**Background**

Owners of 1:14 construction machines want a working demolition excavator with a backhoe arm, driven by oil hydraulics and radio. They dig soil and break up rubble with it at club sites and shows, and buy it ready to run. We are a specialist maker selling through dealers, who also do the repairs. We have our own metalworking, printing, painting and electronics shop, and regular suppliers for castings, mouldings, forgings, gears, springs, plating and bought hydraulics.

**Goals**

- Carry 1.5 kg in the bucket, and reach at least 800 mm from the slewing axis at ground level.
- Slew without limit.
- Climb a firm 20 degree ramp.
- Stand more than 320 mm wide over the tracks at work, yet be no wider than 320 mm overall when carried. The driver changes this from the transmitter.
- Tip the cab back by at least 25 degrees.
- Let the driver release arm and bucket without tools. A longer arm will follow and needs an oil service of its own.
- Stop when the radio signal is lost. The loaded boom may then sink by 10 degrees a minute at most.

**Constraints**

- 100 machines a year, at a retail price of about €12,000 before tax.
- Without boom and arm, no longer than 650 mm. Complete, no more than 50 kg, so that two people can lift it.
- Power: the owner's 11.1 V lithium pack, 140 x 45 x 32 mm, with an XT60 plug; 440 W at most.
- Oil at 3 MPa, to suit the hydraulic tools that dealers sell.
- Buckets have two 6 mm pins, 44 mm apart.
- Radio: the dealers' 18-channel set.
- Use outdoors in damp soil, sand and broken brick, at 5 to 35 °C.
- Dealers repair it with ordinary metric hand tools.

# The design

**What the bucket load asks of the machine**

The hardest static case is 1.5 kg in the bucket with the arm stretched out. Boom, arm, bucket and their cylinders should weigh about 6.8 kg (estimate). If all of that and the load hung at the tooth tips, 0.95 m from the boom's foot, the boom would need 8.3 × 9.81 × 0.95 = 77 N·m. I size for this, although the real moment is lower. On the ramp, a 50 kg machine needs 50 × 9.81 × sin 20° = 168 N, plus rolling drag.

**Decisions**

1. **Tracks that slide in and out.** Fixed tracks cannot be both wider than 320 mm at work and narrower when carried. Bolted spacers would need tools. Each track frame therefore carries two 25 mm square stainless beams that slide in the centre frame on acetal pads, and a 15 mm bore cylinder moves each side by 43 mm. The beams of the two sides lap on 12 mm tongues, so 69 mm of each stays guided at full width. With a 50 kg machine on one track, a beam sees 491 N × 69.5 mm / 2 = 17 N·m, or 14 MPa even at the tongue.

2. **Track drive.** A 0.4 cm³ motor with a 56:1 gearbox gives 3 × 0.4 / 2π × 56 = 10.7 N·m without losses. I count on 60 %, 6.4 N·m. At the 38.2 mm sprocket radius that is 168 N a track, 335 N in all. The idler spring's 345 N adds 172 N to each run, so the 2 mm chain pins see 340 / (2 × 3.14) = 54 MPa.

3. **Track links at the price.** There are 114 links in a machine and 11,400 a year, so this is the one piece that earns a die. Investment-cast steel would wear better, but costs more for each link. I choose die-cast zinc, nickel-plated, with a pressed stainless bush where the sprocket bears and ribs inside the shoe. Wear in brick rubble stays open until it is tested; if it is too fast, the links must be cast in steel.

4. **Two pumps, twelve rotary valves.** One pump would make boom and bucket share their oil. Two 0.3 cm³ gear pumps each feed one valve block, and each block serves one track. Twelve bought proportional valves would weigh on the price. Instead, each brass block has six reamed 8 mm bores with ground stainless spools, each turned by a small servo. Opposed slots balance the oil's side force. The spools seal metal on metal, so they leak a little.

5. **Boom cylinders.** Two cylinders of 18 mm bore push with 2 × 3 × π/4 × 18² = 1,527 N. Their lever is shortest, 52 mm, with the boom at its lowest, which still gives 80 N·m against 77. A 15 mm bore would give 56 N·m, short of the moment I size for. The 10 mm rod is safe from buckling: π² × 193,000 × 491 / 315² = 9,400 N, against 763 N.

6. **Stick and bucket.** The stick cylinder, also 18 mm, holds a load by pulling with 528 N. Its shortest lever, 40 mm with the stick out, gives 21 N·m. The 4 kg beyond the pivot need at most 4 × 9.81 × 0.35 = 14 N·m. The 15 mm bucket cylinder works through two rockers and a link. It gives 7 N·m at full curl, its weakest place, against 2.7 × 9.81 × 0.18 = 4.8 N·m.

7. **An arm that hooks on.** A hand-fitted pin would need tools and an exact lift. The arm's cross bar drops into open hooks on the base boom, and its heel plate rests on two horns that take its weight. Two hydraulic 8 mm pins then lock it, and springs keep them shot without oil. Eight self-sealing couplings close as the arm slides home; two more sockets wait for the longer arm. The tool coupler hooks the bucket's front pin, swings onto the rear one and shoots a similar bolt into the bucket's keeper plate.

8. **Endless slewing.** A crossed-roller bearing of 120 mm carries the deck, and a six-way rotary union feeds travel and gauge. The motor gives 3 × 0.1 / 2π × 14 × 128/18 = 4.75 N·m without losses, 2.9 N·m counted. With an inertia of about 4 kg·m² (estimate), it reaches 55 degrees a second in 1.3 s. A relief valve at 3.5 MPa lets the body run out when the valve shuts.

9. **Weight at the tail.** A cast-iron counterweight of about 7 kg (estimate), some 0.27 m behind the axis, gives 19 N·m. The bucket load at 0.95 m takes 14 N·m. Iron fits the length limit and is cheap to sand-cast.

**How each family is made at 100 a year**

- Frames, booms, stick, bucket and walls: laser-cut sheet and plate, bent and welded. This needs no tooling. The undercarriage's frames are stainless 304 against damp soil; the upper structure is painted carbon steel.
- Hood, locker and the covers of travel motors and boom cylinders: printed PA12, since moulds would not pay back.
- Cylinders: turned brass ends on honed steel barrels. Port bosses are soldered on, at a heat too low to scale the bore.
- Pivot pins of boom, stick and bucket: turned 42CrMo4, nickel-plated; the cab's are stainless. The main pivots of boom and stick run in phosphor-bronze bushes.
- Lock bores and the seats of slew ring and motor: bored after welding, because welding would pull them out of line.
- Bought: pumps, motors, servos, slew bearing, union, ball bearings, couplings, radio and power electronics.

**Hoses and wires**

Hoses of 3 mm serve the actuators. Those to the boom lie in bows under the covers, which is their slack for lowering it. Stainless pipes run along both booms. The pump supply passes a 50 A fuse and a relay; a 15 A branch feeds servos, receiver and lights. The stop button opens the relay and centres all spools. A lost signal also centres the spools, and stops the pumps through their throttle leads.

**Order of assembly**

1. Weld and paint the structures; build the cylinders.
2. Build each track frame and close its chain, then slide both into the centre frame.
3. Screw on ring gear, slew bearing and union.
4. Fit out the deck on the bench: slew motor, counterweight, pumps, tank, valves, electrics, boom cylinders, cab and side walls.
5. Lower the deck onto the bearing, then the base boom between its cylinders.
6. Lay the hoses; add locker, covers, doors, battery and hood.
7. Hook on the arm, then the bucket. Fill and bleed.

For service, the hood and two right-hand doors lift off magnets. The stick cylinder's foot pin goes in before the arm's pipes; to take it out, the right-hand pipes are unscrewed with their clamps and moved aside.

**Check against the brief**

- Payload 1.5 kg: the cylinders carry it by calculation at both ends of boom, stick and bucket travel. The arm's strength and stability on soft ground: to be tested.
- Reach at ground level: met, about 940 mm.
- Endless slewing: met; only the union's oil ways cross the bearing, and neither has a stop.
- Ramp: the drive is strong enough by calculation, 335 N against 168 N plus drag; grip is to be tested. Turning on soil needs about 5 of the 6.4 N·m (estimate), to be tested.
- Width: met, 361 mm over the spread tracks; 286 mm when carried, mirror included. The gauge valve changes it from the transmitter, pulling with 379 N a side against 245 N of weight on each track; to be tested on soil.
- Length: met, about 576 mm.
- Mass: met by estimate, 39 to 42 kg; to be weighed.
- Cab tilt: met, 30 degrees.
- Arm and bucket release: met without tools; the arm's lamp plug is pulled by hand.
- Service for the longer arm: met, one valve section and two couplings.
- Stop on lost signal: provided, to be tested. Boom sinking: about 1 degree a minute, under 5 at worst (estimate), to be tested.
- 440 W: met by calculation, with limited throttles. At full throttle the pumps would draw 36 A, which is 36 × 12.6 = 454 W on a fresh pack, and with all servos stalled at once about 500 W even at 11.1 V. On each machine the radio's throttle limits are therefore set to 26 A for the two pumps together, while both spill over their relief valves: 26 × 12.6 + 100 = 428 W, with less oil at full load; to be measured on a fresh pack.
- Battery, 3 MPa oil and radio: met. The tray takes the 140 × 45 × 32 mm pack beside an XT60 socket, the pumps' relief valves open at 3 MPa, and 15 of the 18 channels are used.
- Bucket pins: the coupler fits 6 mm pins 44 mm apart, but locks only a bucket with our keeper plate. Missed for others: they need that plate, or the coupler a bolt that passes under the rear pin.
- Outdoor use: to be tested, above all the wear of the links. The rod glands need wipers against sand, which aren't in the model yet. How hot the oil gets at 35 °C, with up to 328 W into the pumps and a 1 W fan, must be worked out before release.
- Repair with ordinary hand tools: missed at the lock glands, which need a pin spanner. They must lie flush, since the arm's sides pass 0.5 mm away, and their pins draw back only 0.5 mm below the face; a drive that fits there is still to be worked out. The cylinder glands have flats for 20, 16 and 12 mm spanners, and keep their holes for a pin spanner in case the flats slip. The right-hand pipes of the arm stand 3 mm in the way of the stick cylinder's foot pin, so screwed clamps let them move aside, 6 mm out and 4 mm down. The flats' grip on the thin brass collars, the hoses' slack for moving the pipes and the other screwed assemblies are to be tested.
- Price: not costed, so €12,000 isn't shown; parts and hours must be added up first. Zinc links, our own valve blocks, laser-cut structures and printed covers serve it.

**Weak spots that stay open**

- With the pumps at full draw the pack lasts 6 / 26 h, 14 minutes, less what the servos take. The buyer must say whether that is enough.
- There are no brakes; only shut valves hold the axes, and leakage lets them creep. A burst hose can drop the boom on a hand or let the machine run down a ramp. Each boom cylinder needs a hose-burst valve, and each travel drive a spring-set brake released by its own oil; both needs are missed. Still to be worked out are a valve that passes the 30 × 254 mm³/s, or 7.6 cm³/s, of normal lowering and shuts above it, and the room for valves and brakes. Oil trapped by the shut valves may keep a brake open until its hose bursts; that it then grips in time is to be tested.
- With the stick drawn in past 85 degrees, a curled bucket meets the front boom and the relief valve opens. A stop that keeps them apart is needed.
- The cab cylinder can bend the cab's bulkhead if the cab is jammed. The bulkhead must be stiffened, or the cylinder's pressure limited.
- The servo supply stays live until the pack is unplugged, and so does the fan if the main switch is left on. A forgotten lithium pack could drain until charging it risks a fire, so the servo regulator and the power relay shut off at 9.6 V, 3.2 V a cell. The little that they still draw can empty a pack left in for weeks, so a switch that parts the pack fully has to be added.

**Held back by burst hoses**

The model that follows has no hose-burst valves, no travel brakes and no drive for an ordinary tool on its lock glands. All three hold up its release.

design.py (build123d, millimetres) builds the pieces and their assembly, and ends with product, the parts list, where each made piece names the folder of its shop programs. Its other words: bodies: what moves as one, the first standing still; joins: how the copies of a body hold; joints: a tree, each at 0 in the pose drawn; stops: copies that meet at the end of a range; loops: pins that close a linkage; couples: gears, screws, belts and cables; springs: their two ends; cables: drawn only; order: each copy with the way it comes from, and how far; show: about six seconds of the product at work; digs: goes into the ground; yearly: how many are made in a year; spec: the ratings, loads, sizes and flows of such a product; drives: what moves each axis; tools: tool points with their payload. Part 1 of 6:

FILE: design.py
"""1:14 radio-controlled hydraulic demolition excavator with its backhoe arm."""
import math
from collections import defaultdict, namedtuple
from functools import cache

from build123d import *


def polar(r, angle, about=(0, 0)):
    return about[0] + r * math.cos(math.radians(angle)), about[1] + r * math.sin(math.radians(angle))


def circle_of(r, count, first=0, about=(0, 0)):
    return [polar(r, first + 360 * k / count, about) for k in range(count)]


def heading(a, b):
    return math.degrees(math.atan2(b[1] - a[1], b[0] - a[0]))


X, Y, Z = Vector(1, 0, 0), Vector(0, 1, 0), Vector(0, 0, 1)
CUT, KEEP = Mode.SUBTRACT, Mode.INTERSECT
BOTH = (1, -1)
WHITE, BLUE, BLACK, RED = "#f1f2f4 paint", "#3d5a74 paint", "#17181a paint", "#c01820 paint"
PITCH = {1.6: 0.35, 2: 0.4, 2.5: 0.45, 3: 0.5, 4: 0.7, 5: 0.8, 6: 1, 8: 1.25}  # ISO metric coarse
CLEAR = {1.6: 1.8, 2: 2.4, 3: 3.4, 4: 4.5, 5: 5.5}  # ISO 273 clearance holes
SCREW_HEAD = {1.6: (3, 1.5), 2: (3.8, 1.5), 3: (5.5, 2.5), 4: (7, 3), 5: (8.5, 4)}  # ISO 4762: head, key
NIPPLE_L, UNION_L = 7, 4
PIN_HEAD, PIN_END, PIN_SCREW = 1.5, 0.2, {4: 2, 6: 3, 8: 3}  # head and washer of a pivot pin, its end play, its screw
# Hydraulic cylinders
Ram = namedtuple("Ram", "bore tube rod pin eye gland pitch stud")
LARGE, MEDIUM, SMALL = Ram(18, 22, 10, 8, 16, 20, 1, 6), Ram(15, 18, 8, 6, 12, 16, 0.5, 5), Ram(10, 14, 5, 4, 10, 12, 1, 4)
OIL_PRESSURE = 3  # MPa
NECK, SPIGOT, PISTON_L, GLAND_IN, GLAND_OUT, GLAND_THREAD, STUD_L = 7, 3, 7, 14, 2.5, 6, 6.5
HEAD_PORT, ROD_PORT, BORE_END, ROD_SEAL, HONING = 3.5, 9, 13, 2, 0.25  # back from the cap's face; the next three from the barrel's mouth; stock
PORT_D, PORT_H, PORT_IN = 5, 2.5, 1.2  # a port's boss: spigot, collar and depth
PIPE_OFF = PORT_H + 2.5  # from a barrel to the axis of its pipe
GROOVE_W, GROOVE_DEEP, RUN = 2, 1.25, 0.05
BOOM_STROKE, STICK_STROKE, BUCKET_STROKE, GAUGE_STROKE, CAB_STROKE = 120, 134, 100, 43, 24
BOOM_ROD, STICK_ROD, BUCKET_ROD, GAUGE_ROD, CAB_ROD = 161, 151, 117, 63, 42  # shoulder to shoulder
# Track chain and wheels: x, z from the floor under the slew axis, y from the middle of a track
GAUGE, SHOE_W, LINKS, LINK_PITCH = 219, 56, 57, 19
PIN_Z, RAIL_R, SHOE_IN, SHOE_T = 8, 4, 4.2, 1.5  # the pins' height; rail and shoe, from the line of pins
RAIL_Y, RAIL_T, BUSH_D, BUSH_L = (4.5, 7.2), 2.5, 4.5, 14  # inner faces of a link's narrow and wide end
GROUSERS, SHOE_RIBS, SHOE_RIB_H = (4.2, 15.2), (6.5, 15.2), 3.6
MASTER_LINK = 20  # the chain is closed here, on its top run
LINK_BEND = (-4, 45)  # what shoes and rails allow between two links
IN_MESH = range(-1, 8)  # the links on the sprocket
TEETH = 25  # every second tooth carries a bush
SPROCKET_R = LINK_PITCH / 2 / math.sin(2 * math.pi / TEETH)
SPROCKET = (-211, PIN_Z + SPROCKET_R)
IDLER_Z, IDLER_PITCH_R, IDLER_R, IDLER_RIM = 42.5, 34.5, 29.1, 32
ROLLER_R, CARRIER_R, AXLE_D = 9.5, 7, 4
ROLLERS = [(-159 + 31 * k, PIN_Z + RAIL_R + ROLLER_R) for k in range(11)]
CARRIERS = [(-132, 78.2), (-3, 78.6), (126, 78.2)]
# Track frame
FRAME_IN, FRAME_T, FRAME_LOW, FRAME_TOP, FRAME_NOSE = 15, 3, 24, 59, 226
FRAME_OUT = FRAME_IN + FRAME_T
BEAM, BEAM_X, BEAM_Z, BEAM_L = 25, 74, 64, 156.5
TONGUE_ROOT, TONGUE_W = 97.5, 12  # the beams of the two sides lap, which keeps 69 of each in its guide
GLIDE_D, GLIDE_T, GLIDE_UP, GLIDE_Z = 8, 3, 0.4, (92.5, 151)
GLIDES = [(point, way) for z in GLIDE_Z for point, way in (((BEAM / 2, 0, z), X), *((((BEAM - TONGUE_W) / 2, s * BEAM / 2, z), Y * s) for s in BOTH))]
BEAM_HOLE = BEAM / 2 + 0.1
COVER_SCREWS = [(u * 9.5, v * 9.5) for u in BOTH for v in BOTH]
GUARD_T, GUARD_SCREWS = 1.5, [(x + 15.5, 27.5) for x, _ in ROLLERS[::2]]
STEPS = [(x, z) for x in (-116, 110) for z in (35, 68)]
STEP_SECTION, STEP_HALF = [(0, 0), (10, 0, 1), (10, 18)], 17
HATCH, HATCH_SCREWS, FRAME_HOLES = (21, 43), (-8, 8), [(x, z) for x in (-59, 59) for z in (36.5, 40.5)]
WALKWAY_X, WALKWAY_SCREWS = 150, [(-6, 55), (6, 55)]
WALKWAY_SECTION = [(-5, 100), (30, 100, 1), (30, 72, 1), (FRAME_OUT, 60, 1), (FRAME_OUT, 51.5)]
YOKE_BACK, SPRING_L, SPRING_FREE, IDLER_GIVE = 47, 40, 48, 3
IDLER_SEAT, IDLER_WEB, YOKE_IN, IDLER_PLAY = 3, 8, 10.7, 0.15  # from the middle: the bearings' two faces and the yoke's cheeks; end play a side
GAUGE_RAM_X, GAUGE_PIN_Y = 20, 8.5
# Final drive: z is inboard, from the middle of the track
DRUM_R, HUB_END, SPROCKET_T, SPINDLE_FACE = 24.5, -17, 6, FRAME_OUT + 3
SPINDLE_SCREWS, RING_SCREWS, CAP_SCREWS = circle_of(25, 8)[1:], circle_of(27.8, 10), circle_of(21.5, 12)
MOTOR_FACE, MOTOR_END, MOTOR_NOSE, SHAFT_D, SHAFT_HEX = SPINDLE_FACE + 2.5, 48, 44, 10, 8
MOTOR_COVER_SCREWS, MOTOR_PORTS = [(-6, 0), (6, 0)], [(MOTOR_NOSE + NIPPLE_L, y, MOTOR_END - 12) for y in (-5, 5)]
# Centre frame
CENTRE_W, CENTRE_T, TOP_T, CENTRE_LOW = 166, 4, 6, 43
GUIDE, GUIDE_X = BEAM / 2 + GLIDE_UP + 0.1, BEAM / 2 + GLIDE_UP + 0.2  # half the height and width of a slide
CENTRE_TOP, WALL_TOP = BEAM_Z + GUIDE + TOP_T, BEAM_Z + GUIDE + CENTRE_T
CENTRE_END = BEAM_X + GUIDE_X
# Slew ring, RU85 pattern
RING_TEETH, PINION_TEETH, MODULE, GEAR_T, GEAR_BORE, SLEW_H = 128, 18, 1, 6, 90, 15
BACKLASH = 0.15  # of each gear
SLEW_BORE, SLEW_D, SLEW_PILOT, REGISTER, SEAT_PLAY = 55, 120, 16, 2, 0.03  # registers centre gear, bearing, spacer, deck and motor on one another
OUTER_BOLTS, INNER_BOLTS, UNION_BOLTS = circle_of(52.5, 8, 22.5), circle_of(32.5, 8, 22.5), circle_of(22, 4, 45)
UNION_TOP, UNION_WAYS = 154, circle_of(7, 6, 30)
# Upper body
DECK_Z, DECK_T, HALF_W, TAIL_X, NOSE_X = 108, 4, 122, -237, 87
DECK_TOP = DECK_Z + DECK_T
SILL_W, SILL_H, ROOF_Z, PANEL_T, COVER_T, COVER_EDGE = 8, 15, 202, 1, 1.5, 108
SILL_TOP = DECK_TOP + SILL_H
PANEL_SECTION = [(HALF_W, SILL_TOP + 0.4), (HALF_W, ROOF_Z, 10), (COVER_EDGE, ROOF_Z)]
RIBS, RIB_T, COVER_SCREW_Y, SEAM = (-228, -135, -70, -2), 4, 101, 0.3
SILL_SCREWS, RIGHT_SEAMS, LEFT_SEAM, LOCKER_X, WELL_X, WELL_Y = (-215, -100, 20), (-135, -70), -37, 35, -48, (-84, 30)
LATCHES, ROOF_EYES = {"Engine door": (-143, 148.5), "Cooler door": (-125, 158.5), "Filter door": (7, 156.5)}, (-140, -75)
TAB, TAB_Z = 9, 181  # for the magnets of the two doors that lift off
DOOR_MAGNETS = [RIBS[k] + u * (RIB_T + TAB) / 2 for k, u in ((0, 1), (1, -1), (1, 1), (2, -1))]
LOCKER_TOP, LOCKER_SCREWS = 167, [(63, -78.5), (79, -78.5)]
BOOM_Y, BOOM_HALF, BOOM_FOOT, RAM_FOOT, RAM_Y, CHEEK_T = -22, 19, (12, 182), (71, 126), 32, 4
SLEW_ANGLE = -22 * 360 / RING_TEETH
SLEW_MOTOR = polar(MODULE * (RING_TEETH + PINION_TEETH) / 2, SLEW_ANGLE)
SLEW_SCREWS, SLEW_GUARD_SCREWS, SLEW_MOTOR_TOP = circle_of(15.5, 3, 0, SLEW_MOTOR), circle_of(66, 3, 10), 230
RELIEF_AT, RELIEF_T, RELIEF_SCREWS = (-12, 0, 50), 10, (-5, 5)  # on the slew motor
UNION_PORTS = [(150 + 60 * (k % 2), 120 + 5.5 * k) for k in range(6)]  # angle, height
CAB_Y, CAB_HALF, CAB_HINGE, CAB_RAM_FOOT, CAB_RAM_PIN = 76, 37, (37, 172), (-35.4, 122), (35, 126)
BULKHEAD_SECTION = [(32, DECK_TOP), (32, 178, 2), (14, ROOF_Z - 3)]
# Counterweight: height, half width, back
WEIGHT_ROWS = [(97, 122, -310), (130, 122, -310), (160, 122, -309), (185, 120, -305), (206, 115, -299)]
WEIGHT_BOLTS = [(y, z) for y in (-105, 105) for z in (128, 182)]
TAIL_LAMPS, TAIL_LAMP_X = [(y, z) for y in (-95, 95) for z in (130, 144)], -296
WEIGHT_TOP, WEIGHT_STOCK = 202.5, 3
WEIGHT_RELIEF = (-262, 111, 106)  # back, half width and roof of the recess that clears the spread tracks by 8
STALKS, REAR_LAMPS, TOP_EYES, SIDE_EYES = [(-262, y) for y in (-85, 85)], [(-278, y) for y in (-50, 50)], [(-272, y) for y in (-104, 104)], [(x, 104) for x in (-282, -248)]
EXHAUST = (-250, 10)
# Oil supply and valves
PUMP_X, PUMP_Y, PUMP_Z, PUMP_FEET = -204, 93, 132, [(u, v) for u in (-19, 19) for v in (-8, 8)]
PUMP_RELIEF, SPILL_Z, SPILL_L = 9.5, 153, 11.5
VALVES, VALVE_L, VALVE_W, VALVE_H, SPOOL_Z, SPOOL_D, BORE_FLOOR, BORE_LEAD = (-179, -111), 96, 28, 30, 19, 8, 4, 0.5
FEED_X, DRAIN_X, GALLERY_Z = 20.6, 6.5, 13
SPOOLS, WORK_PORTS, VALVE_SCREWS = [14 * k - 35 for k in range(6)], [(11.3, 2.7), (15.9, -2.7)], [(13.5, -28), (13.5, 28)]
SPOOL_TAIL, FEED_GROOVE, SPOOL_SEAL, SEAL_W, COLLAR_R, COLLAR_SCREW_Z = 8, (19, 22.2), 24, 1.3, 5.5, VALVE_W + 3.8
SPOOL_SLOT_W, SPOOL_SLOT_FLOOR, FEED_SLOT, DRAIN_SLOT = 2.5, 2.8, (9.8, 21.8), (5, 17.4)
SPOOL_PLAY, SPOOL_STOCK, SPOOL_SHOULDER, SPOOL_RELIEF = 0.008, 0.1, VALVE_W + 0.1, 0.9  # the spools seal metal on metal and are ground; stock is a side
SERVO_X, SERVO_TABS, RACK_OFF, RACK_T, RACK_SCREWS = VALVE_W + 6.5, (-8.3, 19.3), 11, 2, [(y, 24.5) for y in (-44.5, 44.5)]
RACK_X = VALVE_W + RACK_OFF
TANK_AT, TANK, TANK_WALL, TANK_FLOOR, LID_T = (-104, 90), (108, 44, 60), 6, 4, 6
LID_SCREWS, TANK_SCREWS, FILLER, FILTER_X = [(u, v) for u in (-51, 0, 51) for v in (-19, 19)], [(-51, -12), (51, 12)], (34, -6), 8
SUCTIONS = [((-TANK[0] / 2, PUMP_Y - TANK_AT[1], 13), -X), ((-22, -TANK[1] / 2, 9), -Y)]  # for the left and the right pump
SPILLS = [((-TANK[0] / 2, -10, SPILL_Z - DECK_TOP), -X), ((-36, -TANK[1] / 2, SPILL_Z - DECK_TOP), -Y)]
FAN_AT, FAN, FAN_T = (-182, 168), 30, 10
SCREEN_T, VENT_T = 0.5, 1  # the screens behind the doors; the one that carries the fan is thicker
# Electrics
BATTERY, BATTERY_Y, TRAY_Z, TRAY_T, PAD_T, TRAY_SCREWS = (45, 140, 32), 22, 157, 1.5, 1.5, [(y, 186) for y in (-30, 74)]
STRAP_W, STRAP_T, PAD_OFF, CUSHION_OFF = 16, 0.8, 45, 28
TRAY_SECTION = [(TAIL_X + 4, 194), (TAIL_X + 4, TRAY_Z, 1.5), (-180, TRAY_Z, 1.5), (-180, 180, 1.5), (-158, 180)]
LEDGE_X, LEDGE_Z, RELAY_Y, FUSE_Y, SOCKET_Y, SOCKET_H, PLUG_H = -168, 180 + TRAY_T, -24, 22, 66, 10, 9
SWITCH_AT, SHELF_Z, SHELF_POSTS = (-186, -92), 157, [(x, y) for x in (-168, -58) for y in (-106, -76)]
BOARD_PLUGS = {"supply": (-18, 5), "signal": (-18, -5), "beacon": (-11, 13), "arm lamps": (0, 13), "headlamp": (11, 13), "right rear lamp": (-11, -13), "left rear lamp": (0, -13), "side lamp": (11, -13)}
BATTERY_X, CONTROLLERS, CONTROLLER_Z, HEADLAMP = -205, (-85, -61), 176, (-101, 131)
BRANCH_AT, REGULATOR_AT, SERVO_BOARD_AT, RECEIVER_AT = (-168, -91), (-137, -100), (-140, -73), (-30, -97)
BOARD_AT, BOARD_Z, BOARD, BOARD_HOLES = (-88, -86), SHELF_Z + 6, (50, 36), [(u * 21.5, v * 14.5) for u in BOTH for v in BOTH]
# Fittings on top
HOOD, HOOD_H = (-236.5, -139, -56, 99), 22
BAY, HOOD_LIP, HOOD_MAGNETS = (-230, -150, -51, 95), 3, [(x, y) for x in (-144, -232.6) for y in (-42, 85)]
WIRE_D, WIRE_R = 2, 5
RIGHT_RAIL, LEFT_RAIL, RAIL_TOP, RAIL_MID = (-124, -60, -95), (-117, -68, 100), 264, 241
GRAB_RAILS, GRAB_Y, GRAB_TOP = [(-232, 84), (-131, 44), (-54, 44)], -110, 210
FRONT_RAIL_Y, FRONT_RAIL_TOP, FRONT_RAIL_BARS = (-119, -88), 238, (205, 172)
REEL, JUNCTION, SIDE_LAMP, MIRROR = (-97, 73), (-28, -96), (-80, -103), (11, -23, 7)
# Cab
CAB_BACK, CAB_FLOOR, CAB_T = 42, 113, 1.5
CAB_FRONT = [(181, CAB_FLOOR + 2), (188, 190, 190), (160, 247)]
CAB_SHELL = [(157, 249), (CAB_BACK, 256, 10), (CAB_BACK, CAB_FLOOR + 2)]
DOOR_WINDOW = [(178, 164, 3), (176, 205, 100), (155, 240, 6), (64, 246, 5), (60, 182, 34)]
GUARD_BAR = [(182, CAB_FLOOR), (192, 122, 8), (198, 192, 190), (166, 259)]
GUARD_RODS, GUARD_BARS, GUARD_TOP = [(189.9, 126), (193.2, 168), (186.3, 211.5), (171.3, 243)], 9, 259
BEACON, CAB_WIRE = (122, 28), (-28, 184)
ROOF_SLOPE = heading(*CAB_SHELL[:2])
ROOF_HOLE, ROOF_UP = (BEACON[0], BEACON[1], CAB_SHELL[0][1] + (BEACON[0] - CAB_SHELL[0][0]) * math.tan(math.radians(ROOF_SLOPE))), Z.rotate(Axis.Y, 180 - ROOF_SLOPE)
# Base boom: u from the foot pin toward the cylinders' pin, v toward the back
BOOM_ANGLE, BOOM_L, BOOM_T, HOOK, LOCK = 75, 262, 2, (281, 35), (302, -42)
BOOM_BELLY, BOOM_BACK = [(14, -14), (60, -17.5, 20), (278, -50)], [(250, 33), (160, 41, 200), (14, 13)]
PIPE_ORIGIN, PIPE_ANGLE, PIPE_D, PIPE_L = (70, 36), 7, 3, 156
PIPE_HOLES, PIPE_CLAMPS, PORT_PLATE, PLATE_T = [(9.5 * k, n) for n in (0, 12) for k in range(-2, 3)], (12, 80), (148, 183), 3
PORT_T, SLOT = 5, LARGE.pin / 2 + 0.1  # the port plates' thickness; half the hooks' width
HEEL = (46, 58, -60)  # start, end and level of the arm's heel plate, from the hook along the pipes
HOSE_CLIPS = [(25, n) for n in (-1, 6)]
LOCK_BORE, LOCK_PIN, LOCK_PISTON, LOCK_ROD, LOCK_GLAND, LOCK_STROKE = 12, 8, 4.5, 13, 7, 6.5
LOCK_DEEP, LOCK_BLOCK, LOCK_PORTS = LOCK_GLAND + LOCK_PISTON + LOCK_STROKE, 20, (19, 5.6)  # the ports' depths: one shoots the pin, one draws it in
LOCK_THREAD, LOCK_PITCH, LOCK_THREAD_DEEP, LOCK_CORE_DEEP, LOCK_COLLAR, LOCK_COLLAR_T = 14, 0.5, 5, 6.7, 16, 1
LOCK_POCKET, LOCK_RELIEF, LOCK_PASSAGE = 13.5, 1.3, 3
LOCK_SPRING_D, LOCK_SPRING_WIRE, LOCK_SPRING_FREE = 5.8, 0.6, 32
LOCK_SPRING_L, STRAIGHT = LOCK_POCKET + LOCK_STROKE, -30  # the turn from the lock's hole to the spare one
ARM_LOCK_PORTS = (LOCK_PORTS[1] - BOOM_HALF, BOOM_HALF - LOCK_PORTS[0], BOOM_HALF - LOCK_PORTS[1])
RAM_COVER_Y = RAM_Y + LARGE.tube / 2 + 0.5
BAND_T, STRIP_OFF, SHIELD_OFF, BOOM_BANDS = 3, 15.5, 18, (24, 64, 126)
SHIELD_SECTION = [(SHIELD_OFF - 6, -11), (SHIELD_OFF + 1, -11, 1), (SHIELD_OFF + 1, 11, 1), (SHIELD_OFF - 6, 11)]
# Front boom: u from the hook bar to the stick's pivot
FRONT_ANGLE, FRONT_L, FRONT_IN, FRONT_T, FRONT_TOP, RING_T = -42.6, 399, 19.5, 2.5, 14.5, 3
FRONT_BELLY = [(92, FRONT_TOP - 2), (92, -60, 2), (355, -18.7, 2), (355, FRONT_TOP - 2)]
STICK_RAM_FOOT, CHEEK_EYE, LIFT_SCREWS, FRONT_LAMP = (145, 31), (72, -71), [(62, 3), (58, -17)], (344, -2)
LAMP_SOCKET_V = -10
STICK_PIPE, STICK_PIPE_ANGLE, STICK_BANDS = 130, 150, (36, 141)
FRONT_CLAMPS, FRONT_PIPES, FRONT_PIPE_Y, FRONT_PIPE = (100, 195, 275, 355), (18.5, 22.5, 26.5), 19.5, (84, 368)
CLAMP_SCREW, CLAMP_LEG = 8, 2  # height of the pipe clamps' screws, and thickness of the legs that they hold
# Stick: u from its pivot to the tool's pivot
STICK_ANGLE, STICK_L, STICK_HALF = -10, 180, 15
STICK_TAIL, BUCKET_RAM_FOOT, ROCKER_PIVOT, ROCKER_END = (-76, 25), (-43, 69), (145, 1), (113, 54)
STICK_BACK, STICK_BELLY = [(168, 12.6), (-24, 50.8)], [(-22, 46), (-11, -15.5, 2), (80, -19, 20), (168, -12.6)]
LINK_R, FORK_W, FORK_ROOT = 6.5, 13, 12
STICK_HOLES = [(u, v) for u in (-58, -52) for v in (64, 70)] + [(-80, 36), (-72, 36), (104, 15), (110, 12), (104, 9)]
STICK_BLOCK, BUCKET_BANDS, RAM_GUARD_OFF, BUCKET_PIPE, BUCKET_PIPE_ANGLE = (84, 3), (62, 112), 17, 80, 270
RAM_GUARD_SECTION = [(-RAM_GUARD_OFF + 6, 11), (-RAM_GUARD_OFF - 1, 11, 1), (-RAM_GUARD_OFF - 1, -11, 1), (-RAM_GUARD_OFF + 6, -11)]
# Tool coupler and bucket: u from the stick's tip to the link's pin
TOOL_ANGLE, TOOL_L, TOOL_IN, TOOL_T, BUCKET_PINS = 94, 44, 15.3, 3, [(9, -22), (53, -22)]
BUCKET_HALF, BUCKET_T, LIP_ANGLE, LIP_ROOT = 55, 2, 212, (49, -146)
BUCKET_SHELL = [LIP_ROOT, (172, -78, 38), (28, -34, 1.5), (10, -49)]
TOOL_BOLT, TOOL_BLOCK_L, KEEPER = (43.3, BUCKET_PINS[0][1]), 22, (45, 49)  # the mouth of the bolt's bore, and the plate that it shoots into
TOOL_PORT_BLOCK, TOOL_PORTS = (65, -8), (-9, 9)
EDGE_STRIP, HEEL_CREASE = (47.2, 53), [(54.2, -78), (80, -92), (125, -68)]
TEETH_Y = [25 * k for k in range(-2, 3)]


# ---------------------------------------------------------------- sketches and features


def rounded_edges(points, radii, closed):
    """Lines from point to point, with a tangent arc at each corner that has a radius."""
    edges, turns, n = [], [], len(points)
    for k, (p, r) in enumerate(zip(points, radii)):
        if r and (closed or 0 < k < n - 1):
            a, b = (points[k - 1] - p).normalized(), (points[(k + 1) % n] - p).normalized()
            half = math.radians(a.get_angle(b)) / 2
            turns.append((p + a * (r / math.tan(half)), p + (a + b).normalized() * (r / math.sin(half) - r), p + b * (r / math.tan(half))))
        else:
            turns.append((p, None, p))
    for k, (start, middle, end) in enumerate(turns):
        if middle is not None:
            edges.append(Edge.make_three_point_arc(start, middle, end))
        if (closed or k < n - 1) and (turns[(k + 1) % n][0] - end).length > 1e-6:
            edges.append(Edge.make_line(end, turns[(k + 1) % n][0]))
    return edges


def outline(points):
    """A sketch through corners (u, v) or (u, v, radius)."""
    if not isinstance(points, (list, tuple)):
        return points
    return Face(Wire(rounded_edges([Vector(*p[:2]) for p in points], [p[2] if len(p) > 2 else 0 for p in points], True)))


def rect(u0, u1, v0, v1, r=0):
    return [(u0, v0, r), (u1, v0, r), (u1, v1, r), (u0, v1, r)]


def disc(u, v, r):
    return Face(Wire(Edge.make_circle(r, Plane((u, v, 0)))))


def mirrored(half):
    """A whole outline from its half on the +u side."""
    return [*half, *[(-p[0], *p[1:]) for p in reversed(half) if p[0]]]


def strip(path, t):
    """The section of a bent sheet: it lies left of the path, whose corners give the inside radii."""
    near, far = [], []
    for k, p in enumerate(path):
        before = heading(path[k - 1], p) if k else heading(p, path[1])
        turn = (heading(p, path[k + 1]) - before + 180) % 360 - 180 if k < len(path) - 1 else 0
        r = p[2] if len(p) > 2 else 0
        near.append((*p[:2], r and r + t * (turn > 0)))
        far.append((*polar(t / math.cos(math.radians(turn / 2)), before + turn / 2 + 90, p), r and r + t * (turn < 0)))
    return near + far[::-1]


def plan(sketch, z0, z1, mode=Mode.ADD):
    """Extrudes a sketch in (x, y)."""
    extrude(Plane.XY.offset(z0) * outline(sketch), amount=z1 - z0, dir=Z, mode=mode)


def side(sketch, y0, y1, mode=Mode.ADD):
    """Extrudes a sketch in (x, z)."""
    extrude(Plane.XZ.offset(-y0) * outline(sketch), amount=y1 - y0, dir=Y, mode=mode)


def front(sketch, x0, x1, mode=Mode.ADD):
    """Extrudes a sketch in (y, z)."""
    extrude(Plane.YZ.offset(x0) * outline(sketch), amount=x1 - x0, dir=X, mode=mode)


def turned(profile, place=Location(), mode=Mode.ADD):
    """Revolves a sketch in (radius, z)."""
    revolve(place * (Plane.XZ * outline(profile)), Axis.Z.located(place), mode=mode)


def at(x=0, y=0, z=0, axis=Z, spin=0):
    """A place whose own z lies along axis."""
    axis = Vector(axis).normalized()
    return Plane((x, y, z), x_dir=Y if abs(axis.X) > 0.999 else (X - axis * axis.X), z_dir=axis).location * Rot(0, 0, spin)


def peg(point, way, d, length, mode=Mode.ADD):
    add(Solid.make_cylinder(d / 2, length, Plane(point, z_dir=way)), mode=mode)


def drill(points, way, d, depth, blind=False):
    """Holes from the points along way; a blind one ends in the drill's point."""
    tool = Solid.revolve(Plane.XZ * outline([(0, 0), (d / 2, 0), (d / 2, depth), (0, depth + 0.3 * d * blind)]), 360, Axis.Z)
    add([at(*p, way) * tool for p in points], mode=CUT)


def tap(points, way, d, depth):
    """Blind tapped holes; the core is drilled three pitches deeper."""
    drill(points, way, d, depth)
    drill(points, way, d - PITCH[d], depth + 3 * PITCH[d], blind=True)


def pierce(points, d, t=20):
    """Holes through a plate that lies in (x, z)."""
    drill([(x, -t, z) for x, z in points], Y, d, 2 * t)


def punch(points, d, z=0, t=20):
    """Holes through a plate that lies in (x, y)."""
    drill([(x, y, z + t) for x, y in points], -Z, d, 2 * t)


def bent_rod(points, d, r, wall=0):
    """Wire or tube along the points, bent to one radius."""
    path = Wire(rounded_edges([Vector(p) for p in points], [r] * len(points), False))
    start = Plane(points[0], z_dir=Vector(points[1]) - Vector(points[0]))
    section = Face(Wire(Edge.make_circle(d / 2, start)), [Wire(Edge.make_circle(d / 2 - wall, start))] if wall else [])
    sweep(section, path)


def in_plane(origin, angle, y=0):
    """The frame of a link in the plane of the arm: its x rises at angle."""
    return Pos(origin[0], y, origin[1]) * Rot(0, -angle, 0)


def along(a, b, y=0):
    """The frame of a cylinder: z from a to b, y across the arm, x on its lower side."""
    return in_plane(a, heading(a, b) - 90, y)


def moved_to(point, origin, angle):
    """A link's point, seen in the frame that carries the link."""
    return polar(math.hypot(*point), angle + heading((0, 0), point), origin)


def corner(a, b, c):
    """The angle between the sides a and b of a triangle."""
    return math.degrees(math.acos((a * a + b * b - c * c) / (2 * a * b)))


def swing(pivot, foot, head, change):
    """How far a link turns when the cylinder between foot and head grows by change."""
    a, b, c = math.dist(pivot, foot), math.dist(pivot, head), math.dist(foot, head)
    return corner(a, b, c + change) - corner(a, b, c)


def hexagon(across):
    return circle_of(across / math.sqrt(3), 6)


def thread(d, z0, z1, male=True, pitch=None, place=Location()):
    return {"male": male, "d": d, "pitch": pitch or PITCH[d], "from": list((place * Pos(0, 0, z0)).position), "to": list((place * Pos(0, 0, z1)).position)}


def made(folder, material, finish, **more):
    return {"folder": folder, "material": material, "finish": finish, **more}


# ---------------------------------------------------------------- standard parts


@cache
def make_screw(d, length):
    head, key = SCREW_HEAD[d]
    with BuildPart() as p:
        turned([(0, -length), (0.38 * d, -length), (d / 2, 0.12 * d - length), (d / 2, 0), (head / 2, 0), (head / 2, 0.9 * d), (0.46 * head, d), (0, d)])
        plan(hexagon(key), 0.45 * d, d, CUT)
    return p.part


@cache
def make_dowel(d, length):
    with BuildPart() as p:
        turned([(0, 0), (0.4 * d, 0), (d / 2, d / 10), (d / 2, length - d / 10), (0.4 * d, length), (0, length)])
    return p.part


@cache
def make_ring(bore, outside, width):
    with BuildPart() as p:
        turned(rect(bore / 2, outside / 2, 0, width))
    return p.part


@cache
def make_nut(d, across, high):
    with BuildPart() as p:
        plan(hexagon(across), 0, high)
        punch([(0, 0)], d)
    return p.part


@cache
def make_o_ring(bore, cord):
    with BuildPart() as p:
        Torus((bore + cord) / 2, cord / 2)
    return p.part


@cache
def make_stud(d, length):
    with BuildPart() as p:
        peg((0, 0, 0), -Z, d, length)
    return p.part


@cache
def make_nipple():
    with BuildPart() as p:
        turned([(0.6, -3), (1.5, -3), (1.5, 0), (2, 0), (2, 7), (0.6, 7)])
        plan(outline(hexagon(4.5)) - disc(0, 0, 1), 0, 2)
    return p.part


@cache
def make_twin_nipple():
    with BuildPart() as p:
        peg((0, 0, 0), -Z, 3, 3)
        plan(hexagon(4.5), 0, 2)
        plan(rect(-4, 4, -2, 2, 1.9), 2, 7)
        drill([(0, 0, -3)], Z, 1.2, 6.5)
        plan(rect(-2.5, 2.5, -0.5, 0.5), 3, 4, CUT)
        drill([(x, 0, 7) for x in (-2, 2)], -Z, 1.2, 3.5)
    return p.part


@cache
def make_elbow():
    with BuildPart() as p:
        turned([(0, -3), (1.5, -3), (1.5, 0), (2.5, 0), (2.5, 5), (0, 5)])
        peg((0, 0, 2.5), X, 4, 8)
        drill([(0, 0, -3)], Z, 1.2, 6.3)
        drill([(8, 0, 2.5)], -X, 1.1, 8)
        drill([(8, 0, 2.5)], -X, 3.05, 4)
    return p.part


@cache
def make_pipe_union():
    """The hose starts at z = 0, the pipe at z = UNION_L."""
    with BuildPart() as p:
        turned([(0.6, 0), (1.95, 0), (1.95, 2 * UNION_L), (1.53, 2 * UNION_L), (1.53, UNION_L), (0.6, UNION_L)])
    return p.part


@cache
def make_grommet(bore, hole, plate):
    with BuildPart() as p:
        turned([(bore / 2, -plate - 0.5), (hole / 2, -plate - 0.5), (hole / 2, 0), (hole / 2 + 0.6, 0), (hole / 2 + 0.6, 0.8), (bore / 2, 0.8)])
    return p.part


@cache
def make_hose_bush():
    return make_grommet(3.4, 4.5, 3)


@cache
def make_wire_bush():
    return make_grommet(2.6, 4, 1)


# ---------------------------------------------------------------- cylinders: z along the axis, from the base pin


def neck(c):
    """From a pin to the face of its cap or eye."""
    return c.pin / 2 + NECK


def barrel_length(stroke):
    return SPIGOT + PISTON_L + stroke + GLAND_IN


def ram_cap(c):
    r, top, port = c.tube / 2, neck(c) + SPIGOT, neck(c) - HEAD_PORT
    with BuildPart() as p:
        turned([(0, -r + 1), (r, -r + 1, r - 3), (r, neck(c)), (c.bore / 2 - RUN, neck(c)), (c.bore / 2 - RUN, top - 0.4), (c.bore / 2 - 0.45, top), (0, top)])
        pierce([(0, 0)], c.pin)
        drill([(0, 0, top)], -Z, 3, top - port + 1.5, blind=True)
        drill([(r, 0, port)], -X, 2.5, r)
        drill([(r, 0, port)], -X, PORT_D, PORT_IN + 0.3, blind=True)
    return p.part


def ram_barrel(c, stroke, stock=0):
    """The rod side's port opens behind the thread, where the piston's ring doesn't touch; a cone leads the ring into the bore."""
    end, core, bore = barrel_length(stroke), (c.gland - c.pitch) / 2, (c.bore - stock) / 2
    with BuildPart() as p:
        turned([(bore, 0), (c.tube / 2, 0), (c.tube / 2, end), (c.gland / 2, end), (c.gland / 2, end - GLAND_THREAD - 0.5), (core, end - GLAND_THREAD - 0.5), (core, end - BORE_END + 1.4), (bore, end - BORE_END)])
        drill([(c.tube / 2, 0, end - ROD_PORT)], -X, PORT_D, c.tube / 2)
    return p.part


def ram_gland(c):
    """It tightens on its collar at any angle. The oil comes in round its nose, which stops the piston inside the bore."""
    r, g, guide, seal, nose = c.tube / 2, c.gland / 2, c.rod / 2 + 0.015, c.rod / 2 + GROOVE_DEEP, c.rod / 2 + 1.5
    top, bottom = GROOVE_W / 2 - ROD_SEAL, -GROOVE_W / 2 - ROD_SEAL
    with BuildPart() as p:
        turned([(guide, 0.3 - GLAND_IN), (guide + 0.3, -GLAND_IN), (nose, -GLAND_IN), (nose, -GLAND_THREAD), (g - 0.7, -GLAND_THREAD), (g, 0.7 - GLAND_THREAD), (g, -1.6), (g - 0.75, -1.6), (g - 0.75, 0),
                (r, 0), (r, GLAND_OUT - 0.6), (r - 0.6, GLAND_OUT), (guide, GLAND_OUT), (guide, top), (seal, top), (seal, bottom), (guide, bottom)])
        drill([(*q, GLAND_OUT) for q in circle_of((c.tube + c.rod) / 4, 6)], -Z, 1.5, 1.5, blind=True)  # for a pin spanner
        for v in (-r - 1, g):  # flats for an ordinary spanner, as far apart as the thread is wide
            plan(rect(-r, r, v, v + r + 1 - g), -1, GLAND_OUT + 1, CUT)
    return p.part


@cache
def make_port_boss():  # gives an oil fitting its flat seat
    r = PORT_D / 2 - 0.02
    with BuildPart() as p:
        turned([(1.5, -PORT_IN), (r, -PORT_IN), (r, 0), (3.5, 0), (3.5, PORT_H), (1.5, PORT_H)])
    return p.part


def ram_piston(c):
    r, root, a, b = c.bore / 2 - RUN, c.bore / 2 - GROOVE_DEEP, (PISTON_L - GROOVE_W) / 2, (PISTON_L + GROOVE_W) / 2
    with BuildPart() as p:
        turned([(c.stud / 2, 0), (r - 0.4, 0), (r, 0.4), (r, a), (root, a), (root, b), (r, b), (r, PISTON_L - 0.4), (r - 0.4, PISTON_L), (c.stud / 2, PISTON_L)])
    return p.part


def ram_rod(c, length, stud=STUD_L):
    s, r = c.stud / 2, c.rod / 2
    end = lambda long: [(r, -0.3), (r - 0.2, 0), (s - 0.65, 0), (s - 0.65, 1.6), (s, 1.6), (s, long - 0.6), (s - 0.6, long), (0, long)]
    with BuildPart() as p:
        turned([(u, -v) for u, v in reversed(end(STUD_L))] + [(u, length + v) for u, v in end(stud)])
    return p.part


def eye_core(c):
    """What the tap leaves of the core hole, which ends at the pin's axis."""
    return c.pin / 2 - 2.2 * PITCH[c.stud]


def ram_eye(c):
    r = c.eye / 2
    with BuildPart() as p:
        turned([(0, -neck(c)), (r - 0.6, -neck(c)), (r, 0.6 - neck(c)), (r, r, r - 2.5), (0, r)])
        pierce([(0, 0)], c.pin)
        drill([(0, 0, -neck(c))], Z, c.stud, neck(c) - eye_core(c))
        drill([(0, 0, -neck(c))], Z, c.stud - PITCH[c.stud], neck(c))
    return p.part


def barrel_threads(c, stroke):
    return [thread(c.gland, barrel_length(stroke), barrel_length(stroke) - GLAND_THREAD - 0.5, False, c.pitch)]


def rod_threads(c, length, stud=STUD_L):
    return [thread(c.stud, -1.6, -STUD_L), thread(c.stud, length + 1.6, length + stud)]


@cache
def make_large_cap():
    return ram_cap(LARGE)


@cache
def make_large_gland():
    return ram_gland(LARGE)


@cache
def make_large_piston():
    return ram_piston(LARGE)


@cache
def make_large_eye():
    return ram_eye(LARGE)


@cache
def make_medium_cap():
    return ram_cap(MEDIUM)


@cache
def make_medium_gland():
    return ram_gland(MEDIUM)


@cache
def make_medium_piston():
    return ram_piston(MEDIUM)


@cache
def make_medium_eye():
    return ram_eye(MEDIUM)


@cache
def make_small_cap():
    return ram_cap(SMALL)


@cache
def make_small_gland():
    return ram_gland(SMALL)


@cache
def make_small_piston():
    return ram_piston(SMALL)


@cache
def make_small_eye():
    return ram_eye(SMALL)


@cache
def make_boom_barrel():
    return ram_barrel(LARGE, BOOM_STROKE)


@cache
def make_boom_rod():
    return ram_rod(LARGE, BOOM_ROD, 8)


@cache
def make_stick_barrel():
    return ram_barrel(LARGE, STICK_STROKE)


@cache
def make_stick_rod():
    return ram_rod(LARGE, STICK_ROD)


@cache
def make_bucket_barrel():
    return ram_barrel(MEDIUM, BUCKET_STROKE)


@cache
def make_bucket_rod():
    return ram_rod(MEDIUM, BUCKET_ROD)


@cache
def make_gauge_barrel():
    return ram_barrel(MEDIUM, GAUGE_STROKE)


@cache
def make_gauge_rod():
    return ram_rod(MEDIUM, GAUGE_ROD, 8)


@cache
def make_cab_barrel():
    return ram_barrel(SMALL, CAB_STROKE)


@cache
def make_cab_rod():
    return ram_rod(SMALL, CAB_ROD)


# ---------------------------------------------------------------- track


def chain(idler_x):
    """The pins of one track, a pitch apart, from the one under the sprocket round over its top."""
    wheels = [(SPROCKET, SPROCKET_R), *[(c, CARRIER_R + RAIL_R + 0.75) for c in CARRIERS[::2]], ((idler_x, IDLER_Z), IDLER_PITCH_R)]
    normals = [heading(a, b) + math.degrees(math.acos((r - s) / math.dist(a, b))) for (a, r), (b, s) in zip(wheels, wheels[1:])]
    path = [polar(r, start + (end - start) * k / 400, c) for (c, r), start, end in zip(wheels, [270, *normals], [*normals, -90]) for k in range(401)] + [(-400, PIN_Z)]
    pins, k = [path[0]], 0
    while len(pins) <= LINKS:
        while math.dist(path[k + 1], pins[-1]) < LINK_PITCH:
            k += 1
        a, way = path[k], heading(path[k], path[k + 1])
        off = math.radians(heading(a, pins[-1]) - way)
        pins.append(polar(math.dist(a, pins[-1]) * math.cos(off) + math.sqrt(LINK_PITCH ** 2 - (math.dist(a, pins[-1]) * math.sin(off)) ** 2), way, a))
    return pins


def idler_place(low=200, high=225):
    """Where the idler stands when the chain closes."""
    for _ in range(20):
        low, high = (low, (low + high) / 2) if chain((low + high) / 2)[-1][0] > SPROCKET[0] else ((low + high) / 2, high)
    return low


IDLER = (idler_place(), IDLER_Z)
BULKHEAD_X = IDLER[0] - YOKE_BACK - SPRING_L - FRAME_T


@cache
def make_sprocket():
    pitch, seat = 360 / TEETH, BUSH_D / 2 + 0.2
    rim = [p for k in range(TEETH) for p in ((*polar(SPROCKET_R + 2.2, pitch * (k - 0.41)),), (*polar(SPROCKET_R - 5.2, pitch * k), seat), (*polar(SPROCKET_R + 2.2, pitch * (k + 0.41)),))]
    with BuildPart() as p:
        plan(rim, -SPROCKET_T / 2, SPROCKET_T / 2)
        punch(circle_of(SPROCKET_R, TEETH), 2 * seat)
        punch([(0, 0)], 2 * DRUM_R + 0.2)
        punch(RING_SCREWS, 2)
    return p.part


def link_casting():
    """Shoe and rails in one piece; the origin is the bush, and z looks toward the wheels."""
    end, under, lean = LINK_PITCH + 1.8, -SHOE_IN - SHOE_T, 0.12
    level = lambda z, w, x0, x1, *ys: Plane.XY.offset(z) * outline(rect(x0 - w, x1 + w, min(ys) - w, max(ys) + w))
    web = lambda *sides: loft([level(-SHOE_IN, lean, *sides), level(RAIL_R, -lean, *sides)], ruled=True)  # with draft all round
    rib = lambda x, y, h: Plane.XZ.offset(-y) * outline([(x - 1.6, -SHOE_IN), (x + 1.6, -SHOE_IN), (x + 1.6 - h / 18, h - SHOE_IN), (x - 1.6 + h / 18, h - SHOE_IN)])
    with BuildPart() as p:
        for s in BOTH:
            web(-RAIL_R - lean, LINK_PITCH - 4.5, s * RAIL_Y[0], s * (RAIL_Y[0] + RAIL_T - lean))
            web(4.5, LINK_PITCH + RAIL_R + lean, s * (RAIL_Y[1] + lean), s * (RAIL_Y[1] + RAIL_T))
            web(4.5, LINK_PITCH - 4.5, s * 6, s * 8)
        side([(-RAIL_R, -RAIL_R, RAIL_R), (2.4, -RAIL_R), (2.4, -SHOE_IN), (end, -SHOE_IN), (end, -3.4), (LINK_PITCH + RAIL_R, -1.2), (LINK_PITCH + RAIL_R, RAIL_R, RAIL_R), (-RAIL_R, RAIL_R, RAIL_R)], -12, 12, KEEP)
        plan(rect(2.4, end, -SHOE_W / 2, SHOE_W / 2), under, -SHOE_IN)
        for x, s in [(x, s) for x in SHOE_RIBS for s in BOTH]:  # ribs inside give the zinc shoe a steel one's strength
            loft([rib(x, s * (RAIL_Y[1] + 1.5), SHOE_RIB_H), rib(x, s * (SHOE_W / 2 - 1), 0.4)], ruled=True)
        for x in GROUSERS:
            side([(x - 1.1, under), (x - 0.7, -PIN_Z), (x + 0.7, -PIN_Z), (x + 1.1, under)], -SHOE_W / 2, SHOE_W / 2)
        for x, y in [(x, 6.5 * s) for x in (7.5, 12) for s in BOTH]:  # heads of the shoe bolts
            turned([(0, 0), (1.3, 0), (1.1, -0.9), (0, -0.9)], Pos(x, y, under))
        turned([(0, 0), (1.9, 0), (2, -SHOE_T), (0, -SHOE_T)], Pos(9.7, 0, -SHOE_IN), CUT)  # mud hole
    return p.part


@cache
def make_track_link():
    with BuildPart() as p:
        add(link_casting())
        pierce([(0, 0)], BUSH_D)
        pierce([(LINK_PITCH, 0)], 2)
        pierce([(7.2, 0), (11.4, 0)], 3)
    return p.part


@cache
def make_track_bush():
    return boss(2.1, BUSH_D + 0.03, BUSH_L)


def roller(r, flange):
    half = [(AXLE_D / 2 + RUN, FRAME_IN - 0.3), (4.5, FRAME_IN - 0.3), (4.5, 12.5), (flange - 0.5, 12.5), (flange, 12), (flange, 10.1), (r, 10.1)]
    with BuildPart() as p:
        turned(half + [(u, -v) for u, v in reversed(half)])
    return p.part


@cache
def make_bottom_roller():
    return roller(ROLLER_R, ROLLER_R + 2)


@cache
def make_carrier_roller():
    return roller(CARRIER_R, CARRIER_R + 2)


def frame_plate():
    """What the two sides of a track frame share: towers, roller posts and the idler's slot."""
    tower = lambda x: [(x - 38, FRAME_TOP), (x - 18, WALL_TOP, 2), (x + 18, WALL_TOP, 2), (x + 38, FRAME_TOP)]
    post = lambda x, z: [(x - 9, FRAME_TOP), (x - 5, z + 5, 3), (x + 5, z + 5, 3), (x + 8, FRAME_TOP)]
    top = [*post(*CARRIERS[0]), *tower(-BEAM_X), *post(*CARRIERS[1]), *tower(BEAM_X), *post(*CARRIERS[2])]
    tabs = [p for x, z in reversed(ROLLERS) for p in ((x + 6, FRAME_LOW), (x + 5, z - 5, 4), (x - 5, z - 5, 4), (x - 6, FRAME_LOW))]
    side([(-180, FRAME_LOW), (-180, 68), (-175, 68), (-167, FRAME_TOP), *top, (FRAME_NOSE, FRAME_TOP, 2), (FRAME_NOSE, FRAME_LOW, 2), *tabs], -FRAME_T / 2, FRAME_T / 2)
    side(rect(IDLER[0] - IDLER_GIVE - 3.1, FRAME_NOSE + 5, IDLER_Z - 3.1, IDLER_Z + 3.1, 3.1), -5, 5, CUT)
    side([(CARRIERS[1][0] + u, v) for u, v in ((-4.5, 62), (3.5, 62), (2.5, 73), (-3, 73))], -5, 5, CUT)
    for s in BOTH:
        side(rect(s * BEAM_X - BEAM_HOLE, s * BEAM_X + BEAM_HOLE, BEAM_Z - BEAM_HOLE, BEAM_Z + BEAM_HOLE), -5, 5, CUT)
    pierce(ROLLERS + CARRIERS, AXLE_D)
    pierce(GUARD_SCREWS, 2)


@cache
def make_outer_frame_plate():
    with BuildPart() as p:
        frame_plate()
        pierce([SPROCKET], 2 * SPROCKET_R + 6)
        pierce([(HATCH[0] + u, HATCH[1]) for u in HATCH_SCREWS], 2)
        pierce(FRAME_HOLES, 1.5)
    return p.part


@cache
def make_inner_frame_plate():
    with BuildPart() as p:
        frame_plate()
        side([(SPROCKET[0] - 29, SPROCKET[1] - 29, 29), (-190, SPROCKET[1] - 29, 20), (-179, FRAME_LOW), (-179, 68), (-190, SPROCKET[1] + 29, 20), (SPROCKET[0] - 29, SPROCKET[1] + 29, 29)], -FRAME_T / 2, FRAME_T / 2)
        pierce([SPROCKET], 32.2)
        pierce([(SPROCKET[0] + u, SPROCKET[1] + v) for u, v in SPINDLE_SCREWS], 2)
        pierce([(u * WALKWAY_X + x, z) for u in BOTH for x, z in WALKWAY_SCREWS], 2)
        side([(GAUGE_RAM_X - 11, FRAME_TOP - 1), (GAUGE_RAM_X + 11, FRAME_TOP - 1), (GAUGE_RAM_X + 7, BEAM_Z + 8, 5), (GAUGE_RAM_X - 7, BEAM_Z + 8, 5)], -FRAME_T / 2, FRAME_T / 2)  # ear for the gauge cylinder
        pierce([(GAUGE_RAM_X, BEAM_Z)], CLEAR[MEDIUM.stud])
        side(rect(BULKHEAD_X - 9, BULKHEAD_X - 1, IDLER_Z - 10, IDLER_Z + 10, 2), -5, 5, CUT)  # a spanner reaches the idler's nut through here
    return p.part


def frame_top(length):
    with BuildPart() as p:
        plan(rect(-length / 2, length / 2, -FRAME_IN, FRAME_IN), -FRAME_T, 0)
    return p.part


@cache
def make_frame_end_top():
    return frame_top(80)


@cache
def make_frame_middle_top():
    return frame_top(2 * (BEAM_X - BEAM_HOLE))


@cache
def make_spring_bulkhead():
    with BuildPart() as p:
        front(rect(-FRAME_IN, FRAME_IN, IDLER_Z - 8, FRAME_TOP - FRAME_T), 0, FRAME_T)
        drill([(0, 0, IDLER_Z)], X, CLEAR[5], FRAME_T)
    return p.part


@cache
def make_gauge_beam():
    with BuildPart() as p:
        plan(rect(-BEAM / 2, BEAM / 2, -BEAM / 2, BEAM / 2), 0, BEAM_L)
        plan(rect(-BEAM, BEAM / 2 - TONGUE_W, -BEAM, BEAM), TONGUE_ROOT, BEAM_L, CUT)
        for point, way in GLIDES:
            drill([point], -way, GLIDE_D, GLIDE_T - GLIDE_UP)
        tap([(u, v, 0) for u, v in COVER_SCREWS], Z, 2, 5)
    return p.part


@cache
def make_glide_pad():
    r = GLIDE_D / 2 + 0.05
    with BuildPart() as p:
        turned([(0, GLIDE_UP - GLIDE_T), (r, GLIDE_UP - GLIDE_T), (r, 0.1), (r - 0.5, GLIDE_UP), (0, GLIDE_UP)])
    return p.part


@cache
def make_beam_cover():
    with BuildPart() as p:
        plan(rect(-16, 16, -16, 14, 2), 0, GUARD_T)
        punch(COVER_SCREWS, CLEAR[2])
    return p.part


@cache
def make_idler_cover():
    with BuildPart() as p:
        side([(162, 33), (FRAME_NOSE, 33), (FRAME_NOSE, 51), (150, 51), (161, 45, 12)], -GUARD_T / 2, GUARD_T / 2)
    return p.part


@cache
def make_roller_guard():
    with BuildPart() as p:
        side([(-194, PIN_Z, 1), (208, PIN_Z, 14), (FRAME_NOSE - 1, 20, 6), (FRAME_NOSE - 1, 32), (-173, 32), (-178, 23)], -GUARD_T / 2, GUARD_T / 2)
        for x, _ in ROLLERS:
            side([(x - 4.5, 14, 2), (x + 4.5, 14, 2), (x + 12.5, 27, 0.8), (x - 12.5, 27, 0.8)], -2, 2, CUT)
        for x, _ in ROLLERS[1::2]:  # seams between its sections
            side(rect(x - 0.4, x + 0.4, 0, 15), -2, 2, CUT)
        for x in (188, 197, 206):
            side([(x, 13, 0.7), (x + 2.5, 26, 0.7), (x - 2.5, 26, 0.7)], -2, 2, CUT)
        pierce(GUARD_SCREWS, CLEAR[2])
    return p.part


@cache
def make_guard_rib():
    with BuildPart() as p:
        side(strip([(x + u, z) for x, _ in reversed(ROLLERS) for u, z in ((10.8, 24.3), (4.5, 14), (-4.5, 14), (-10.8, 24.3))], 2), -GUARD_T / 2, GUARD_T / 2)
    return p.part


@cache
def make_track_step():  # fixed in its folded-up place
    with BuildPart() as p:
        front(strip(STEP_SECTION, 1), -STEP_HALF, STEP_HALF)
        for x, z in [(6 * i, 5 + 4.2 * k) for i in range(-2, 3) for k in range(3)]:
            side(rect(x - 2.2, x + 2.2, z, z + 3), 8, 12, CUT)
    return p.part


@cache
def make_step_hinge():
    with BuildPart() as p:
        front([(0, -2), (11, -2, 3), (11, 7, 3), (0, 7)], -1, 1)
        drill([(-1, 7, 2.5)], X, 2, 2)
    return p.part


@cache
def make_frame_hatch():
    with BuildPart() as p:
        side(rect(-12, 12, -6.5, 6.5, 6.4), -GUARD_T / 2, GUARD_T / 2)
        pierce([(u, 0) for u in HATCH_SCREWS], CLEAR[2])
    return p.part

@cache
def make_walkway():
    """A plate over the chain, on a post that reaches round the shoes' inner edge."""
    with BuildPart() as p:
        front(strip(WALKWAY_SECTION, 1), -21, 21)
        side(mirrored([(10, 50), (10, 58.5), (4, 58.5), (4, 95), (22, 95), (22, 102)]), -10, 40, KEEP)
        pierce(WALKWAY_SCREWS, CLEAR[2])
    return p.part


@cache
def make_idler():
    seat = 15.99 / 2  # M7 for bearing 688
    half = [(7, IDLER_SEAT), (seat, IDLER_SEAT), (seat, IDLER_WEB - 0.3), (8.3, IDLER_WEB), (25, IDLER_WEB), (26, 10), (IDLER_R - 0.4, 10), (IDLER_R, 9.6), (IDLER_R, 4), (IDLER_RIM - 0.5, 3.8), (IDLER_RIM, 3.3)]
    with BuildPart() as p:
        turned(half + [(u, -v) for u, v in reversed(half)])
    return p.part


@cache
def make_idler_sleeve():  # pressed into a bearing 688; the axle slides through it, and its collar bears on the yoke
    bore, seat, collar, end = 6.03 / 2, 8.005 / 2, 5, YOKE_IN - IDLER_PLAY  # the seat is k5
    with BuildPart() as p:
        turned([(bore + 0.2, IDLER_SEAT), (seat - 0.3, IDLER_SEAT), (seat, IDLER_SEAT + 0.5), (seat, IDLER_WEB), (collar, IDLER_WEB), (collar, end - 0.3), (collar - 0.3, end),
                (bore + 0.3, end), (bore, end - 0.3), (bore, IDLER_SEAT + 0.2)])
    return p.part


@cache
def make_idler_yoke():
    with BuildPart() as p:
        plan([(v, u, *r) for u, v, *r in mirrored([(14.7, -YOKE_BACK), (14.7, 7), (YOKE_IN, 7), (YOKE_IN, -36, 4.5)])], -7, 7)
        pierce([(0, 0)], 6)
        drill([(-YOKE_BACK, 0, 0)], X, 5, 11)
    return p.part


@cache
def make_idler_spring():  # 345 N as fitted, twice the chain's pull
    with BuildPart() as p:
        turned(rect(3.75, 6.25, 0, SPRING_L))
    return p.part


@cache
def make_drive_spindle():
    seat, bore = 12.495, SHAFT_D / 2 + 0.5  # g5: the standing rings slide on
    with BuildPart() as p:
        turned([(bore, -15.5), (seat - 0.4, -15.5), (seat, -15.1), (seat, -13.3), (11.95, -13.3), (11.95, -12), (seat, -12), (seat, 4), (14.2, 4), (14.2, 4.5), (15.6, 4.5), (16, 4.9), (16, FRAME_OUT),
                (28, FRAME_OUT), (28, SPINDLE_FACE - 0.5), (27.5, SPINDLE_FACE), (14.1, SPINDLE_FACE), (14.1, 7), (bore, 7)])  # seats of two 6805 bearings, DIN 471 groove
        punch(SPINDLE_SCREWS, CLEAR[2], SPINDLE_FACE, 3)
    return p.part


@cache
def make_bearing_spacer():  # between the standing rings
    return make_ring(25.2, 27.6, 2)


@cache
def make_drive_hub():
    face, seat = -SPROCKET_T / 2, 18.49  # N7, for two 6805 bearings
    with BuildPart() as p:
        turned([(18.9, HUB_END), (DRUM_R, HUB_END), (DRUM_R, face - 3), (30.6, face - 3), (31, face - 2.6), (31, face), (DRUM_R, face), (DRUM_R, 3.6), (DRUM_R - 0.4, 4), (18.9, 4), (seat, 3.6),
                (seat, -3), (17, -3), (17, -5), (seat, -5), (seat, HUB_END + 0.4)])
        punch(RING_SCREWS, CLEAR[2], face - 1.5, 1.5)
        tap([(u, v, HUB_END) for u, v in CAP_SCREWS], Z, 2, 5)
    return p.part


@cache
def make_drive_cap():
    with BuildPart() as p:
        turned([(0, HUB_END - 6), (16, HUB_END - 6), (18.5, HUB_END - 4), (DRUM_R - 0.6, HUB_END - 4), (DRUM_R, HUB_END - 3.4), (DRUM_R, HUB_END), (18.45, HUB_END), (18.45, HUB_END + 0.9), (18.15, HUB_END + 1.2), (0, HUB_END + 1.2)])
        plan(hexagon(SHAFT_HEX), HUB_END - 7, 0, CUT)
        punch(CAP_SCREWS, CLEAR[2], HUB_END)
    return p.part


@cache
def make_travel_motor():
    """The planetary stages stand on the spindle; the motor lies forward of them."""
    with BuildPart() as p:
        turned([(0, 7.5), (14, 7.5), (14, SPINDLE_FACE), (28, SPINDLE_FACE), (28, MOTOR_FACE), (20, MOTOR_FACE), (20, MOTOR_END), (0, MOTOR_END)])
        peg((0, 0, MOTOR_PORTS[0][2]), X, 23, MOTOR_NOSE)
        for port in MOTOR_PORTS:
            peg(port, -X, 4.5, NIPPLE_L + 1)
        punch(SPINDLE_SCREWS, CLEAR[2], SPINDLE_FACE, 3)
        drill([(*q, MOTOR_END) for q in MOTOR_COVER_SCREWS], -Z, 2, 6)
        drill([(0, 0, 7.5)], Z, SHAFT_D + 0.06, 10)
    return p.part


@cache
def make_travel_shaft():
    with BuildPart() as p:
        peg((0, 0, HUB_END + 1.5), Z, SHAFT_D, 32.9)
        plan(hexagon(SHAFT_HEX - 0.06), HUB_END - 5.8, HUB_END + 1.5)
    return p.part


@cache
def make_motor_cover():
    shape = lambda r, end: [(-r, -r, r), (end, -r), (end, r), (-r, r, r)]
    with BuildPart() as p:
        plan(shape(22, MOTOR_NOSE + 6), MOTOR_FACE + 2.3, MOTOR_END + 1.5)
        fillet([e for e in p.edges().group_by(Axis.Z)[-1] if e.center().X < MOTOR_NOSE], 2)
        plan(shape(20.5, MOTOR_NOSE + 7), MOTOR_FACE, MOTOR_END, CUT)
        punch(MOTOR_COVER_SCREWS, CLEAR[2], MOTOR_END)
    return p.part


# ---------------------------------------------------------------- centre frame and slew ring


def centre_plate(t):
    plan(rect(-CENTRE_END, CENTRE_END, -CENTRE_W / 2, CENTRE_W / 2), 0, t)
    punch([(GAUGE_RAM_X, s * GAUGE_PIN_Y) for s in BOTH], MEDIUM.pin)


@cache
def make_centre_top():
    with BuildPart() as p:
        centre_plate(TOP_T)
        punch([(0, 0)], 24.2)
        punch(OUTER_BOLTS, 5)
        punch(UNION_BOLTS, 3)
    return p.part


@cache
def make_centre_bottom():
    with BuildPart() as p:
        centre_plate(CENTRE_T)
        punch([(-14, 0)], 50)  # the hoses are pushed on through here
    return p.part


@cache
def make_guide_wall():
    with BuildPart() as p:
        front(rect(-CENTRE_W / 2, CENTRE_W / 2, -GUIDE, GUIDE), -CENTRE_T / 2, CENTRE_T / 2)
    return p.part


@cache
def make_centre_end():
    with BuildPart() as p:
        front(rect(-CENTRE_W / 2, CENTRE_W / 2, CENTRE_LOW, WALL_TOP), 0, CENTRE_T)
    return p.part


@cache
def make_centre_rib():
    with BuildPart() as p:
        side([(0, CENTRE_LOW - 3), (7, CENTRE_LOW - 3, 2), (4, WALL_TOP, 2), (0, WALL_TOP)], -3, 3)
    return p.part
